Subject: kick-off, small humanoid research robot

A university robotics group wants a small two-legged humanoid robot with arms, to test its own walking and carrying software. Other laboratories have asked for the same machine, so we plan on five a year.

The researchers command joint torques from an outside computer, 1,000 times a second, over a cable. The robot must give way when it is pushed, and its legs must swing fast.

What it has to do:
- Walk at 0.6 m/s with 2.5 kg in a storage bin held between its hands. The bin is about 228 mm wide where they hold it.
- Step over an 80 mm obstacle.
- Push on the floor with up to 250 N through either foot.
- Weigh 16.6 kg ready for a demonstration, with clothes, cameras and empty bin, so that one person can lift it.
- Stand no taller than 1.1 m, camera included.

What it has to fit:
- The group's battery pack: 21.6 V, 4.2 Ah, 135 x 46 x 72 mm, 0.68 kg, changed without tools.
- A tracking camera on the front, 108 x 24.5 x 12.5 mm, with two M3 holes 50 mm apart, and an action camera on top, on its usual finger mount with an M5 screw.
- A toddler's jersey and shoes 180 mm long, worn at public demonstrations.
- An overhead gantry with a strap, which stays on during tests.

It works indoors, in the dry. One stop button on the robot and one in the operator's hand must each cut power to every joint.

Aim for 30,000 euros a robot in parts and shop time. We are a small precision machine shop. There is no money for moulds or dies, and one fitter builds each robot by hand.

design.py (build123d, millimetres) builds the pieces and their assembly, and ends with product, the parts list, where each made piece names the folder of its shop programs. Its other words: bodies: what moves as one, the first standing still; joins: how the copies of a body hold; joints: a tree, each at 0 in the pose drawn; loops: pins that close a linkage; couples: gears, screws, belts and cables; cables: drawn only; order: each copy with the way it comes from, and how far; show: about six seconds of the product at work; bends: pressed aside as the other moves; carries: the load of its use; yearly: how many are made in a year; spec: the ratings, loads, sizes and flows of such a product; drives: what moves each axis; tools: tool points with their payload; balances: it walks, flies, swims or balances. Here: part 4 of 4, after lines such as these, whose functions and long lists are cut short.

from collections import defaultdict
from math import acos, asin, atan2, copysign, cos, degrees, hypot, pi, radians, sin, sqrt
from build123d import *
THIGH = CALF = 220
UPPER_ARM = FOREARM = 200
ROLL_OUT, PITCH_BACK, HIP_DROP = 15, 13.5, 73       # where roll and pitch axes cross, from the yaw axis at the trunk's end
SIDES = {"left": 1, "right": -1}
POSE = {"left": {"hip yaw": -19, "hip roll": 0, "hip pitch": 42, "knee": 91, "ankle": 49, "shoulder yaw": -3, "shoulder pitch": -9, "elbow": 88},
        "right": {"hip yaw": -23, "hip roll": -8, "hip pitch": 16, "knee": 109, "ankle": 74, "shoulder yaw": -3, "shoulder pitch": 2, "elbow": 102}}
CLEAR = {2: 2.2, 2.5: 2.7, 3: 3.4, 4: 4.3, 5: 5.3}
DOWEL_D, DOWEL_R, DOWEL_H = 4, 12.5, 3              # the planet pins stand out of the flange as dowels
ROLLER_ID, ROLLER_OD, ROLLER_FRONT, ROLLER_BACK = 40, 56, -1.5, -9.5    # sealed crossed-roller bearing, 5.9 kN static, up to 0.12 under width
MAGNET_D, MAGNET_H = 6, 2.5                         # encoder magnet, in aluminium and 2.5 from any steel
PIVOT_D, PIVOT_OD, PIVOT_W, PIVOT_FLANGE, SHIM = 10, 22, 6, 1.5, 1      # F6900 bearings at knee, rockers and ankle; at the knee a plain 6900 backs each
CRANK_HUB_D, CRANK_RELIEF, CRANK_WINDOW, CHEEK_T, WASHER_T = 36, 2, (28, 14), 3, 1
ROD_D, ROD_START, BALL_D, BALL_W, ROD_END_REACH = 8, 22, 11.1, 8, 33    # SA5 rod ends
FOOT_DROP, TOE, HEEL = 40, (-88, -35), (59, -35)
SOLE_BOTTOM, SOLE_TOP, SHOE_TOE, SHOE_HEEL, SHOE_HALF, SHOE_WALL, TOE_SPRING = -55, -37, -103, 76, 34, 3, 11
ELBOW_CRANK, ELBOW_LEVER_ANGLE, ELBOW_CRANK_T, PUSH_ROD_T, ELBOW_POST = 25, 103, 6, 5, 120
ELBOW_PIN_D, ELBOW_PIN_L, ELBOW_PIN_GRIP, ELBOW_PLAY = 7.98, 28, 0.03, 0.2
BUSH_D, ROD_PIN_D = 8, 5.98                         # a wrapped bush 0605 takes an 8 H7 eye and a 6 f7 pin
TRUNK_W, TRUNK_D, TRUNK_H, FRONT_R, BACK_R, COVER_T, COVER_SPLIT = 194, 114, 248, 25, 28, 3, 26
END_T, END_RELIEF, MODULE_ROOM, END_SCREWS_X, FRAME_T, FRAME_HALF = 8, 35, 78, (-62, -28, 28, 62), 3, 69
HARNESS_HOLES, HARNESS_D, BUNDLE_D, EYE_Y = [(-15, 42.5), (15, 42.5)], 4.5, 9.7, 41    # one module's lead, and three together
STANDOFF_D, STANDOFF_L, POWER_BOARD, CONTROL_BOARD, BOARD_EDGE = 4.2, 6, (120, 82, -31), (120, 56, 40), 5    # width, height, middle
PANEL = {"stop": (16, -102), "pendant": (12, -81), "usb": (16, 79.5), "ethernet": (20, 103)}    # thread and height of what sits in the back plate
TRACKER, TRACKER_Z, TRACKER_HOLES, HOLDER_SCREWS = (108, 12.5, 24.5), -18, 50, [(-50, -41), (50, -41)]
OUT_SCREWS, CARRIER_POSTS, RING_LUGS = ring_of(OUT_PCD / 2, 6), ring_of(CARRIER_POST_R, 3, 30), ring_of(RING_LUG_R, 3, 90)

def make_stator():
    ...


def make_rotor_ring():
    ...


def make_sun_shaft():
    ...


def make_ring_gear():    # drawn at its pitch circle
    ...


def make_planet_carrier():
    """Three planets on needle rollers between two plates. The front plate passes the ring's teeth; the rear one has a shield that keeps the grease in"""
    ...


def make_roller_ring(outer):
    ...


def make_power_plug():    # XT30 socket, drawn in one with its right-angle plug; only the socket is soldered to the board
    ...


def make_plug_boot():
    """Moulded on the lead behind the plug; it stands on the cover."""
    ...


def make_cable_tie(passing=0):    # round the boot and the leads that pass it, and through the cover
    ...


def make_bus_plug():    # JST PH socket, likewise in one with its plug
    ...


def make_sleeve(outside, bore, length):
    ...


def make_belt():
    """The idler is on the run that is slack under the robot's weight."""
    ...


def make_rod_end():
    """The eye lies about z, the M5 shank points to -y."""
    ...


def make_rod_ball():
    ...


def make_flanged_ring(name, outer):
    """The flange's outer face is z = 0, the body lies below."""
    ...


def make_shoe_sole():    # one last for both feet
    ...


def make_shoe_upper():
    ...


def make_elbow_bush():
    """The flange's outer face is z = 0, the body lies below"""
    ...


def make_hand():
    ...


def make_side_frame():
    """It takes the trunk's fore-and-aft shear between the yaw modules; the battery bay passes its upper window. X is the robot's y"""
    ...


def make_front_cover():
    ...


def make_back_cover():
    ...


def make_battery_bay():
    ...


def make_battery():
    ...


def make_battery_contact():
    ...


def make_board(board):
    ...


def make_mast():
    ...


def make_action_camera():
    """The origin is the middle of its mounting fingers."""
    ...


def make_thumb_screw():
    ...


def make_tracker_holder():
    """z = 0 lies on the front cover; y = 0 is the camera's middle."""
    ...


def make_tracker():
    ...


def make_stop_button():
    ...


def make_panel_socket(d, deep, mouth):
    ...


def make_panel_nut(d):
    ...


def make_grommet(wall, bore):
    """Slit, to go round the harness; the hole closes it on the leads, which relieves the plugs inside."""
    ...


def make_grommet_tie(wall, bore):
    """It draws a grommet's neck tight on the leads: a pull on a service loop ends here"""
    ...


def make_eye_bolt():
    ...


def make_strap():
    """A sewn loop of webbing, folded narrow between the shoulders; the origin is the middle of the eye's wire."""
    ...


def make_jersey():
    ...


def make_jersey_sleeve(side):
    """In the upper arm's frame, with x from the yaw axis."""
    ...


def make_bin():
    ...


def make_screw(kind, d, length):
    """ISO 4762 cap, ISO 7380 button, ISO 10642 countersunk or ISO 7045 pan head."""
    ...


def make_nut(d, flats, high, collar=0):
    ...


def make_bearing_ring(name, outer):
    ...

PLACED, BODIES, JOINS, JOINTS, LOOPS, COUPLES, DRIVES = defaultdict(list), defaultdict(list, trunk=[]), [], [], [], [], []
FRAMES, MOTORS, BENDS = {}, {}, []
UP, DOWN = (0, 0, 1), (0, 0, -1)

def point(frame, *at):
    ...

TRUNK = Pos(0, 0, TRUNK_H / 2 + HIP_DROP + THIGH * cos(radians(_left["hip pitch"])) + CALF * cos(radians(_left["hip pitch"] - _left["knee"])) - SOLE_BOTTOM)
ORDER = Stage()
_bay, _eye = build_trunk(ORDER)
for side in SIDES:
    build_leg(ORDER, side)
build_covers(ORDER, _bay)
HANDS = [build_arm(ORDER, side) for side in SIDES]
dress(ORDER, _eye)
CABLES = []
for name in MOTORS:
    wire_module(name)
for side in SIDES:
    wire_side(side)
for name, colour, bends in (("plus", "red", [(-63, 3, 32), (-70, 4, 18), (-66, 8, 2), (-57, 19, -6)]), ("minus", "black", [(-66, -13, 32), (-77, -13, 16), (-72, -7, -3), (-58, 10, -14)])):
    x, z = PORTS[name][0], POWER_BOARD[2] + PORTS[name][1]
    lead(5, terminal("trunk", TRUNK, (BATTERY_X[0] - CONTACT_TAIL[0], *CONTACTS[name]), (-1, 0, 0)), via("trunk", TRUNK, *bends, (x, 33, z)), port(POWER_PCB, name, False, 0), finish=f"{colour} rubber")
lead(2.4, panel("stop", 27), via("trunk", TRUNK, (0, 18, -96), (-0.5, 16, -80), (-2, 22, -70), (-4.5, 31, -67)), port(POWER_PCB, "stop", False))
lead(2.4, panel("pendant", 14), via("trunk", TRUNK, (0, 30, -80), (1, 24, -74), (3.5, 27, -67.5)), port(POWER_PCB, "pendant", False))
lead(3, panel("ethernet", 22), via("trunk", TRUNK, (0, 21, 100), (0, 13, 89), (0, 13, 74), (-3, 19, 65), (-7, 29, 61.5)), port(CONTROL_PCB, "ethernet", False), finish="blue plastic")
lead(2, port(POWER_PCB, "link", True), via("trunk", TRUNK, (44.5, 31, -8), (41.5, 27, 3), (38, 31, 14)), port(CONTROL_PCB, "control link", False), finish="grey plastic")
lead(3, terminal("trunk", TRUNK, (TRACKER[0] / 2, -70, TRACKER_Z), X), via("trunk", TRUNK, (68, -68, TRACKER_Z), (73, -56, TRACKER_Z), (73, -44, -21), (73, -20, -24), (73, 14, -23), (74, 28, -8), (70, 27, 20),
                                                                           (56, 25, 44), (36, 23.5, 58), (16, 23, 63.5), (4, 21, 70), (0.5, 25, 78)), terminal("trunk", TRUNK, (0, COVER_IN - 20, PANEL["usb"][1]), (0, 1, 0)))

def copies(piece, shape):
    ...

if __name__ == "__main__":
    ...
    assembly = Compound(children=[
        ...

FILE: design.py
        *copies("Side frame", make_side_frame()),  # Side frame
        *copies("Front cover", make_front_cover()),  # Front cover
        *copies("Back cover", make_back_cover()),  # Back cover
        *copies("Battery bay", make_battery_bay()),  # Battery bay
        *copies("Power board", make_board(POWER_BOARD)),  # Power board
        *copies("Control board", make_board(CONTROL_BOARD)),  # Control board
        *copies("Mast", make_mast()),  # Mast
        *copies("Tracker holder", make_tracker_holder()),  # Tracker holder
        *copies("Stator", make_stator()),  # Stator
        *copies("Rotor ring", make_rotor_ring()),  # Rotor ring
        *copies("Sun shaft", make_sun_shaft()),  # Sun shaft
        *copies("Planet carrier", make_planet_carrier()),  # Planet carrier
        *copies("Ring gear", make_ring_gear()),  # Ring gear
        *copies("Crossed roller outer", make_roller_ring(True)),  # Crossed roller outer
        *copies("Crossed roller inner", make_roller_ring(False)),  # Crossed roller inner
        *copies("Nose bearing outer", make_bearing_ring("684", True)),  # Nose bearing outer
        *copies("Nose bearing inner", make_bearing_ring("684", False)),  # Nose bearing inner
        *copies("Rotor bearing outer", make_bearing_ring("6802", True)),  # Rotor bearing outer
        *copies("Rotor bearing inner", make_bearing_ring("6802", False)),  # Rotor bearing inner
        *copies("Idler bearing outer", make_bearing_ring("698", True)),  # Idler bearing outer
        *copies("Idler bearing inner", make_bearing_ring("698", False)),  # Idler bearing inner
        *copies("Outboard bearing outer", make_bearing_ring("6707", True)),  # Outboard bearing outer
        *copies("Outboard bearing inner", make_bearing_ring("6707", False)),  # Outboard bearing inner
        *copies("Knee bearing outer", make_bearing_ring("6900", True)),  # Knee bearing outer
        *copies("Knee bearing inner", make_bearing_ring("6900", False)),  # Knee bearing inner
        *copies("Pivot bearing outer", make_flanged_ring("F6900", True)),  # Pivot bearing outer
        *copies("Pivot bearing inner", make_flanged_ring("F6900", False)),  # Pivot bearing inner
        *copies("Encoder magnet", make_sleeve(MAGNET_D, 0, MAGNET_H)),  # Encoder magnet
        *copies("Power plug", make_power_plug()),  # Power plug
        *copies("Bus plug", make_bus_plug()),  # Bus plug
        *copies("Plug boot", make_plug_boot()),  # Plug boot
        *copies("Cable tie", make_cable_tie()),  # Cable tie
        *copies("Pair tie", make_cable_tie(1)),  # Pair tie
        *copies("Bundle tie", make_cable_tie(2)),  # Bundle tie
        *copies("Grommet tie", make_grommet_tie(COVER_T, HARNESS_D)),  # Grommet tie
        *copies("Long grommet tie", make_grommet_tie(END_T, BUNDLE_D)),  # Long grommet tie
        *copies("Belt", make_belt()),  # Belt
        *copies("Rod end outer", make_rod_end()),  # Rod end outer
        *copies("Rod end inner", make_rod_ball()),  # Rod end inner
        *copies("Rod bush", make_sleeve(BUSH_D + 0.03, ROD_PIN_D + 0.04, PUSH_ROD_T)),  # Rod bush
        *copies("Elbow bush", make_elbow_bush()),  # Elbow bush
        *copies("Dowel 4x14", make_sleeve(DOWEL_D, 0, 14)),  # Dowel 4x14
        *copies("Elbow pin", make_sleeve(ELBOW_PIN_D, 0, ELBOW_PIN_L)),  # Elbow pin
        *copies("Shim", make_sleeve(16, PIVOT_D + 0.1, SHIM)),  # Shim
        *copies("Washer M5", make_sleeve(10, CLEAR[5], WASHER_T)),  # Washer M5
        *copies("Standoff", make_sleeve(STANDOFF_D, 3, STANDOFF_L)),  # Standoff
        *copies("Jam nut M5", make_nut(5, 8, 2.5)),  # Jam nut M5
        *copies("Lock nut M5", make_nut(5, 8, 4.7, 1.5)),  # Lock nut M5
        *copies("Lock nut M8", make_nut(8, 13, 6.8, 2.4)),  # Lock nut M8
        *copies("Nut M5", make_nut(5, 8, 4.7)),  # Nut M5
        *copies("Sunk screw M2x6", make_screw("sunk", 2, 6)),  # Sunk screw M2x6
        *copies("Pan screw M2x5", make_screw("pan", 2, 5)),  # Pan screw M2x5
        *copies("Sunk screw M2.5x20", make_screw("sunk", 2.5, 20)),  # Sunk screw M2.5x20
        *copies("Sunk screw M3x10", make_screw("sunk", 3, 10)),  # Sunk screw M3x10
        *copies("Sunk screw M3x20", make_screw("sunk", 3, 20)),  # Sunk screw M3x20
        *copies("Button screw M3x6", make_screw("button", 3, 6)),  # Button screw M3x6
        *copies("Button screw M3x8", make_screw("button", 3, 8)),  # Button screw M3x8
        *copies("Button screw M3x10", make_screw("button", 3, 10)),  # Button screw M3x10
        *copies("Sunk screw M4x10", make_screw("sunk", 4, 10)),  # Sunk screw M4x10
        *copies("Sunk screw M4x12", make_screw("sunk", 4, 12)),  # Sunk screw M4x12
        *copies("Button screw M4x10", make_screw("button", 4, 10)),  # Button screw M4x10
        *copies("Button screw M4x12", make_screw("button", 4, 12)),  # Button screw M4x12
        *copies("Button screw M4x14", make_screw("button", 4, 14)),  # Button screw M4x14
        *copies("Button screw M4x16", make_screw("button", 4, 16)),  # Button screw M4x16
        *copies("Button screw M4x20", make_screw("button", 4, 20)),  # Button screw M4x20
        *copies("Cap screw M4x16", make_screw("cap", 4, 16)),  # Cap screw M4x16
        *copies("Cap screw M4x35", make_screw("cap", 4, 35)),  # Cap screw M4x35
        *copies("Cap screw M4x45", make_screw("cap", 4, 45)),  # Cap screw M4x45
        *copies("Cap screw M5x20", make_screw("cap", 5, 20)),  # Cap screw M5x20
        *copies("Cap screw M5x45", make_screw("cap", 5, 45)),  # Cap screw M5x45
        *copies("Cap screw M5x70", make_screw("cap", 5, 70)),  # Cap screw M5x70
        *copies("Battery", make_battery()),  # Battery
        *copies("Battery contact", make_battery_contact()),  # Battery contact
        *copies("Stop button", make_stop_button()),  # Stop button
        *copies("Stop button nut", make_panel_nut(PANEL["stop"][0])),  # Stop button nut
        *copies("Ethernet jack", make_panel_socket(PANEL["ethernet"][0], 22, (12, 9))),  # Ethernet jack
        *copies("Ethernet jack nut", make_panel_nut(PANEL["ethernet"][0])),  # Ethernet jack nut
        *copies("USB jack", make_panel_socket(PANEL["usb"][0], 20, (9, 3.4))),  # USB jack
        *copies("USB jack nut", make_panel_nut(PANEL["usb"][0])),  # USB jack nut
        *copies("Pendant socket", make_panel_socket(PANEL["pendant"][0], 14, (6, 6))),  # Pendant socket
        *copies("Pendant socket nut", make_panel_nut(PANEL["pendant"][0])),  # Pendant socket nut
        *copies("Grommet", make_grommet(COVER_T, HARNESS_D)),  # Grommet
        *copies("Long grommet", make_grommet(END_T, BUNDLE_D)),  # Long grommet
        *copies("Eye bolt", make_eye_bolt()),  # Eye bolt
        *copies("Tracking camera", make_tracker()),  # Tracking camera
        *copies("Action camera", make_action_camera()),  # Action camera
        *copies("Thumb screw", make_thumb_screw()),  # Thumb screw
        *copies("Hand", make_hand()),  # Hand
        *copies("Shoe sole", make_shoe_sole()),  # Shoe sole
        *copies("Shoe upper", make_shoe_upper()),  # Shoe upper
        *copies("Jersey", make_jersey()),  # Jersey
        *copies("Left sleeve", make_jersey_sleeve(1)),  # Left sleeve
        *copies("Right sleeve", make_jersey_sleeve(-1)),  # Right sleeve
        *copies("Strap", make_strap()),  # Strap
        *copies("Bin", make_bin()),  # Bin
    ])

AL6061, AL7075, STAINLESS = "aluminium 6061-T6", "aluminium 7075-T6", "stainless steel 303"
BLACK, GOLD, DYED = "#1d1e20 anodised aluminium", "#b98a2a anodised aluminium", "#232426 plastic"
FRAMELESS = "frameless outer-rotor motor 7510, 24 V, 40 A and 3.7 Nm peak"
GEAR_SET = "planetary gear set 9.1:1, module 0.5, 11, 39 and 89 teeth"
CROSSED_ROLLER = "sealed crossed-roller bearing 40 x 56 x 8"


def made(folder, material, finish):
    return {"folder": folder, "material": material, "finish": finish}


def bought(name, finish=None, material=None, grams=None, threads=None, **more):
    return {key: value for key, value in dict(bought=name, finish=finish, material=material, grams=grams, threads=threads, **more).items() if value}


def thread(male, d, pitch, start, end):
    return [{"male": male, "d": d, "pitch": pitch, "from": start, "to": end}]


PIECES = {
    "Motor housing": made("motor_housing", AL6061, "aluminium"),
    "Motor barrel": made("motor_barrel", AL6061, BLACK),
    "Motor cover": made("motor_cover", AL6061, BLACK),
    "Presser ring": made("presser_ring", AL7075, "aluminium"),
    "Lead duct": made("lead_duct", "PA12", "white plastic"),
    "Output flange": made("output_flange", AL7075, "aluminium"),
    "Rotor hub": made("rotor_hub", AL7075, "aluminium"),
    "Driver board": made("driver_board", "FR4", "green plastic"),
    "Yaw top plate": made("yaw_top_plate", AL7075, "aluminium"),
    "Roll plate": made("roll_plate", AL7075, "aluminium"),
    "Hip gusset": made("hip_gusset", AL7075, "aluminium"),
    "Hip bracket": made("pitch_bracket", AL6061, GOLD),
    "Shoulder bracket": made("pitch_bracket", AL6061, BLACK),
    "Left inner thigh plate": made("left_inner_thigh_plate", AL7075, "aluminium"),
    "Right inner thigh plate": made("right_inner_thigh_plate", AL7075, "aluminium"),
    "Outer thigh plate": made("outer_thigh_plate", AL7075, "aluminium"),
    "Thigh spacer": made("thigh_spacer", AL7075, "aluminium"),
    "Calf spacer": made("calf_spacer", AL7075, "aluminium"),
    "Foot spacer": made("foot_spacer", AL7075, "aluminium"),
    "Idler axle": made("idler_axle", STAINLESS, "stainless steel"),
    "Tension cam": made("tension_cam", AL7075, "aluminium"),
    "Stop sleeve": made("stop_sleeve", STAINLESS, "stainless steel"),
    "Rocker sleeve": made("rocker_sleeve", AL7075, "aluminium"),
    "Heel sleeve": made("heel_sleeve", AL7075, "aluminium"),
    "Bearing spacer": made("bearing_spacer", STAINLESS, "stainless steel"),
    "Pulley spacer": made("pulley_spacer", STAINLESS, "stainless steel"),
    "Knee collar": made("knee_collar", STAINLESS, "stainless steel"),
    "Drive pulley": made("drive_pulley", AL7075, "aluminium"),
    "Pulley disc": made("pulley_disc", AL6061, BLACK),
    "Knee pulley": made("knee_pulley", AL7075, "aluminium"),
    "Idler": made("idler", "acetal (POM)", "white plastic"),
    "Ankle crank": made("ankle_crank", AL7075, "aluminium"),
    "Crank cheek": made("crank_cheek", AL7075, "aluminium"),
    "Knee guard": made("knee_guard", "PA12", "white plastic"),
    "Calf plate": made("calf_plate", AL7075, "aluminium"),
    "Rocker": made("rocker", AL7075, "aluminium"),
    "Foot plate": made("foot_plate", AL7075, "aluminium"),
    "Knee shaft": made("knee_shaft", "alloy steel 42CrMo4", "blackened steel"),
    "Ankle pin": made("ankle_pin", "alloy steel 42CrMo4", "blackened steel"),
    "Rod": made("rod", AL6061, "#4a423a anodised aluminium"),
    "Shoe filler": made("shoe_filler", "PA12", "white plastic"),
    "Heel filler": made("heel_filler", "PA12", "white plastic"),
    "Shoulder cup": made("shoulder_cup", AL6061, BLACK),
    "Left inner arm shell": made("left_inner_arm_shell", AL6061, BLACK),
    "Right inner arm shell": made("right_inner_arm_shell", AL6061, BLACK),
    "Left outer arm shell": made("left_outer_arm_shell", AL6061, BLACK),
    "Right outer arm shell": made("right_outer_arm_shell", AL6061, BLACK),
    "Elbow crank": made("elbow_crank", AL7075, "aluminium"),
    "Crank pin": made("crank_pin", "alloy steel 42CrMo4", "blackened steel"),
    "Lever pin": made("lever_pin", "alloy steel 42CrMo4", "blackened steel"),
    "Push rod": made("push_rod", "stainless steel 304", "stainless steel"),
    "Forearm": made("forearm", AL6061, BLACK),
    "End plate": made("end_plate", AL6061, BLACK),
    "Chest plate": made("chest_plate", AL6061, "aluminium"),
    "Back plate": made("back_plate", AL6061, "aluminium"),
    "Side frame": made("side_frame", AL6061, "aluminium"),
    "Front cover": made("front_cover", "PA12", DYED),
    "Back cover": made("back_cover", "PA12", DYED),
    "Battery bay": made("battery_bay", "PA12", DYED),
    "Power board": made("power_board", "FR4", "green plastic"),
    "Control board": made("control_board", "FR4", "green plastic"),
    "Mast": made("mast", "PA12", DYED),
    "Tracker holder": made("tracker_holder", "PA12", DYED),
    "Outboard housing": made("outboard_housing", AL6061, BLACK),
    "Elbow pin": made("elbow_pin", "alloy steel 42CrMo4", "blackened steel"),
    "Stator": bought(FRAMELESS, "copper", "electrical steel M270-35A", 125),
    "Rotor ring": bought(FRAMELESS, "dark grey steel", "steel C45", 55),
    "Sun shaft": bought(GEAR_SET, "steel", "case-hardening steel 16MnCr5", 10),
    "Planet carrier": bought(GEAR_SET, "steel", "case-hardening steel 16MnCr5", 70, [t for at in CARRIER_POSTS for t in thread(False, 3, 0.5, (*at, ROLLER_BACK), (*at, ROLLER_BACK - 8))]),
    "Ring gear": bought(GEAR_SET, "steel", "alloy steel 42CrMo4", 42),
    "Crossed roller outer": bought(CROSSED_ROLLER, "steel", "bearing steel 100Cr6", 35),

    "Crossed roller inner": bought(CROSSED_ROLLER, "steel", "bearing steel 100Cr6", 30),
    "Nose bearing outer": bought("BEARING 684"),
    "Nose bearing inner": bought("BEARING 684"),
    "Rotor bearing outer": bought("BEARING 6802"),
    "Rotor bearing inner": bought("BEARING 6802"),
    "Idler bearing outer": bought("BEARING 698"),
    "Idler bearing inner": bought("BEARING 698"),
    "Outboard bearing outer": bought("thin-section ball bearing 6707-2RS C3, 35 x 44 x 5", "dark grey steel", "bearing steel 100Cr6", 10),
    "Outboard bearing inner": bought("thin-section ball bearing 6707-2RS C3, 35 x 44 x 5", "dark grey steel", "bearing steel 100Cr6", 5),
    "Knee bearing outer": bought("ball bearing 6900-2RS 10 x 22 x 6", "steel", "bearing steel 100Cr6", 7),
    "Knee bearing inner": bought("ball bearing 6900-2RS 10 x 22 x 6", "steel", "bearing steel 100Cr6", 3),
    "Pivot bearing outer": bought("flanged ball bearing F6900-2RS 10 x 22 x 6", "steel", "bearing steel 100Cr6", 8),
    "Pivot bearing inner": bought("flanged ball bearing F6900-2RS 10 x 22 x 6", "steel", "bearing steel 100Cr6", 3),
    "Encoder magnet": bought("MAGNET 6x2.5"),
    "Power plug": bought("XT30 socket with right-angle plug, 30 A peak", "#e0a820 plastic", "PA6", 2),
    "Bus plug": bought("JST PH socket and plug, 2 poles", "white plastic", "PA6", 0.4),
    "Plug boot": bought("moulded cable boot for the XT30 plug", "black rubber", "TPE", 0.7),
    **{name: bought("cable tie 2.5 x 100", "black plastic", "PA6", 0.2, flexible=True) for name in ("Cable tie", "Pair tie", "Bundle tie", "Grommet tie", "Long grommet tie")},
    "Belt": bought("toothed belt GT 400-5M-30, 5 mm pitch, polyurethane with carbon cord", "#2c2a26 rubber", "TPU", 42),
    "Rod end outer": bought("rod end SA5, M5", "steel", "steel C45", 10, thread(True, 5, 0.8, (0, -13, 0), (0, -ROD_END_REACH, 0))),
    "Rod end inner": bought("rod end SA5, M5", "steel", "bearing steel 100Cr6", 3),
    "Rod bush": bought("wrapped PTFE-lined bush 0605, 6 x 8 x 5", "bronze", "phosphor bronze", 1),
    "Elbow bush": bought("flanged wrapped PTFE-lined bush 08055, 8 x 10 x 5.5", "bronze", "phosphor bronze", 2),
    "Dowel 4x14": bought("ISO2338 4x14"),
    "Shim": bought("shim ring DIN 988 10 x 16 x 1", "steel", "spring steel", 1),
    "Washer M5": bought("ISO7089 M5"),
    "Standoff": bought("STANDOFF M3x6"),
    "Jam nut M5": bought("ISO4035 M5"),
    "Lock nut M5": bought("ISO7040 M5"),
    "Lock nut M8": bought("ISO7040 M8", "blackened steel"),
    "Nut M5": bought("ISO4032 M5"),
    "Sunk screw M2x6": bought("ISO10642 M2x6", "stainless steel"),
    "Pan screw M2x5": bought("ISO7045 M2x5", "blackened steel"),
    "Sunk screw M2.5x20": bought("ISO10642 M2.5x20", "blackened steel"),
    "Sunk screw M3x10": bought("ISO10642 M3x10", "blackened steel"),
    "Sunk screw M3x20": bought("ISO10642 M3x20", "blackened steel"),
    "Button screw M3x6": bought("ISO7380 M3x6", "blackened steel"),
    "Button screw M3x8": bought("ISO7380 M3x8", "blackened steel"),
    "Button screw M3x10": bought("ISO7380 M3x10", "blackened steel"),
    "Sunk screw M4x10": bought("ISO10642 M4x10", "blackened steel"),
    "Sunk screw M4x12": bought("ISO10642 M4x12", "blackened steel"),
    "Button screw M4x10": bought("ISO7380 M4x10", "blackened steel"),
    "Button screw M4x12": bought("ISO7380 M4x12", "blackened steel"),
    "Button screw M4x14": bought("ISO7380 M4x14", "blackened steel"),
    "Button screw M4x16": bought("ISO7380 M4x16", "blackened steel"),
    "Button screw M4x20": bought("ISO7380 M4x20", "blackened steel"),
    "Cap screw M4x16": bought("ISO4762 M4x16", "blackened steel"),
    "Cap screw M4x35": bought("ISO4762 M4x35", "blackened steel"),
    "Cap screw M4x45": bought("ISO4762 M4x45", "blackened steel"),
    "Cap screw M5x20": bought("ISO4762 M5x20", "blackened steel"),
    "Cap screw M5x45": bought("ISO4762 M5x45", "blackened steel"),
    "Cap screw M5x70": bought("ISO4762 M5x70", "blackened steel"),
    "Battery": bought("lithium-ion battery pack 21.6 V 4.2 Ah, 6S2P, with protection, thermistor and switch", DYED, "PC-ABS V0", 680),
    "Battery contact": bought("blade terminal 9.5 x 1.2, 60 A, with solder cup", "brass", "brass C260", 6),
    "Stop button": bought("emergency stop button 16 mm, latching, normally closed, 24 V 3 A", "red plastic", "PC", 18, thread(True, 16, 1, (0, 0, 0), (0, 0, -12))),
    "Stop button nut": bought("panel nut M16 x 1", "black plastic", "PA6", 1, thread(False, 16, 1, (0, 0, 0), (0, 0, 3))),
    "Ethernet jack": bought("RJ45 panel coupler M20", "black plastic", "PA6", 14, thread(True, 20, 1, (0, 0, 0), (0, 0, -12))),
    "Ethernet jack nut": bought("panel nut M20 x 1", "black plastic", "PA6", 1, thread(False, 20, 1, (0, 0, 0), (0, 0, 3))),
    "USB jack": bought("USB 3 type C panel coupler M16", "black plastic", "PA6", 9, thread(True, 16, 1, (0, 0, 0), (0, 0, -12))),
    "USB jack nut": bought("panel nut M16 x 1", "black plastic", "PA6", 1, thread(False, 16, 1, (0, 0, 0), (0, 0, 3))),
    "Pendant socket": bought("panel socket M12, 2 poles, 24 V 4 A", "black plastic", "PA6", 5, thread(True, 12, 1, (0, 0, 0), (0, 0, -10))),
    "Pendant socket nut": bought("panel nut M12 x 1", "black plastic", "PA6", 1, thread(False, 12, 1, (0, 0, 0), (0, 0, 3))),
    "Grommet": bought("split cable grommet 4.5 x 12 x 3, with a neck for a tie", "black rubber", "rubber EPDM", 1),
    "Long grommet": bought("split cable grommet 9.7 x 12 x 8, with a neck for a tie", "black rubber", "rubber EPDM", 1),
    "Eye bolt": bought("eye bolt M6", "zinc steel", "steel C45", 25, thread(True, 6, 1, (0, 0, 0), (0, 0, -10))),
    "Tracking camera": bought("visual-inertial tracking camera T265, USB 5 V 1.5 W", "#55585c plastic", "aluminium 6061-T6", 55, [t for x in (-TRACKER_HOLES / 2, TRACKER_HOLES / 2) for t in thread(False, 3, 0.5, (x, 0, 0), (x, 0, 5))]),
    "Action camera": bought("action camera with its own cell and folding fingers", "#2b2c2e plastic", "PC", 126),
    "Thumb screw": bought("camera thumb screw M5", "black plastic", "PC", 9, thread(True, 5, 0.8, (0, 0, -5), (0, 0, -20))),
    "Hand": bought("rubber ball foot of a quadruped, 40 mm", "#2e2e2e rubber", "rubber NR", 45),
    "Shoe sole": bought("toddler's shoe, 180 long", "#dcdcd8 rubber", "rubber", 80),
    "Shoe upper": bought("toddler's shoe, 180 long", "#5e5e62 fabric", "fabric", 30, inside="#1f6fb5 fabric"),
    "Jersey": bought("toddler's jersey", "#a5101f fabric", "fabric", 60),
    "Left sleeve": bought("toddler's jersey", "#a5101f fabric", "fabric", 8),
    "Right sleeve": bought("toddler's jersey", "#a5101f fabric", "fabric", 8),
    "Strap": bought("sewn webbing sling, 20 wide", "black fabric", "fabric", 12),
    "Bin": bought("clear storage bin, 4 litres", "clear", "PP", 170, prop=True),
}


def stride(side, forward, lift, yaw, out=0):
    """A leg's joint values with the foot level, so far ahead of the hip and above the floor."""
    drop = TRUNK.position.Z - TRUNK_H / 2 - HIP_DROP + SOLE_BOTTOM - lift
    bend, lean = degrees(acos(hypot(forward, drop) / (THIGH + CALF))), degrees(atan2(forward, drop))
    angles = {"hip yaw": yaw, "hip roll": -SIDES[side] * out, "hip pitch": bend - lean, "knee": 2 * bend, "ankle": bend + lean}
    return {f"{side} {name}": round(value - POSE[side][name], 1) for name, value in angles.items()}


def carry(yaw, pitch, elbow):
    return {f"{side} {name}": value for side in SIDES for name, value in (("shoulder yaw", yaw), ("shoulder pitch", pitch), ("elbow", elbow))}


WALK = [(stride("left", -30, 2, -14), stride("right", 100, 4, -14), carry(0, -8, -4)),
        (stride("left", 20, 95, -2, 8), stride("right", 15, 2, -2), carry(2, -22, -14)),
        (stride("left", 100, 4, 10), stride("right", -60, 4, 10), carry(7, -34, -24)),
        (stride("left", 15, 2, 23), stride("right", 20, 95, 23, 16), carry(9, -34, -24)),
        (stride("left", -60, 4, 10), stride("right", 100, 4, 10), carry(3, -22, -14)),
        (stride("left", 20, 80, -4, 8), stride("right", 15, 2, -4), carry(-5, -8, -4)),
        (stride("left", 60, 4, -14), stride("right", -30, 4, -14), carry(-2, 0, 0))]

product = {
    "name": "Research humanoid",
    "yearly": 5,
    "pieces": PIECES,
    "bodies": dict(BODIES),
    "joins": JOINS,
    "joints": JOINTS,
    "loops": LOOPS,
    "couples": COUPLES,
    "bends": BENDS,
    "drives": DRIVES,
    "tools": [{"on": hand, "at": point(FRAMES[side]["forearm"], 0, 0, -FOREARM), "payload_kg": 1.25} for side, hand in zip(SIDES, HANDS)],
    "balances": True,
    # Rails: the pack gives 21.6 V, 25.2 V full, through 6 mm2 leads and a 60 A fuse; the controller keeps the mean under that.
    # Motor rail: a 70 A relay closes it. The stop button and the pendant socket (a second, hand-held stop button on the tether) lie in
    # series with the relay's coil and with a 5.5 ohm precharge, so either cuts all sixteen drives; the control board closes the relay
    # again only on command, once the rail has charged. A 0.5 A resettable fuse guards the precharge against a loaded or shorted rail.
    # A suppressor and a brake chopper, on at 29 V and off at 27.4 V, take what the pack can't.
    # Logic rail: a 3 A fuse ahead of the relay, and a converter to 5 V, 1 A.
    # Each module has its own outlet, 20 A slow fuse and lead (1.5 mm2 plus and minus, and an RS-485 pair), and its own driver board
    # (three half bridges, 40 A peak in the phases, 30 A from the rail) with the rotor encoder and a thermistor on it, and three
    # 1.5 mm2 phase leads to its stator. There are no brakes and no fans. The joints are zeroed in a set pose, on the gantry.
    #   hip yaw and shoulder yaw leads: inside the trunk;  hip roll leads: through the belly grommets
    #   hip pitch, knee and ankle leads: through the pelvis plate;  shoulder pitch and elbow leads: through the shoulder plate
    # Outside the trunk each runs in service loops, tied at its grommet, on each module that it passes and at its own boot.
    # The link lead takes 5 V, the four buses, the relay's command and the rail's voltage to the control board, which carries the inertial
    # sensor and has the lead to the Ethernet jack. The controller is an outside computer; it also powers (5 V, 0.3 A) and reads the
    # tracking camera, through the USB jack. The action camera runs on its own cell and has no lead.
    "cables": CABLES,
    "order": ORDER,
    "show": [{"move": left | right | arms, "seconds": 0.8} for left, right, arms in WALK] + [{"move": dict.fromkeys(WALK[0][0] | WALK[0][1] | WALK[0][2], 0), "seconds": 0.8}],
    "carries": [{"on": HANDS, "newtons": 25}],
    "spec": {"grams": 16600, "volts": 21.6, "loads": [{"on": "Foot plate-1", "newtons": 250, "way": UP, "at": point(FRAMES["left"]["foot"], 0, 0, -FOOT_DROP)}]},
}
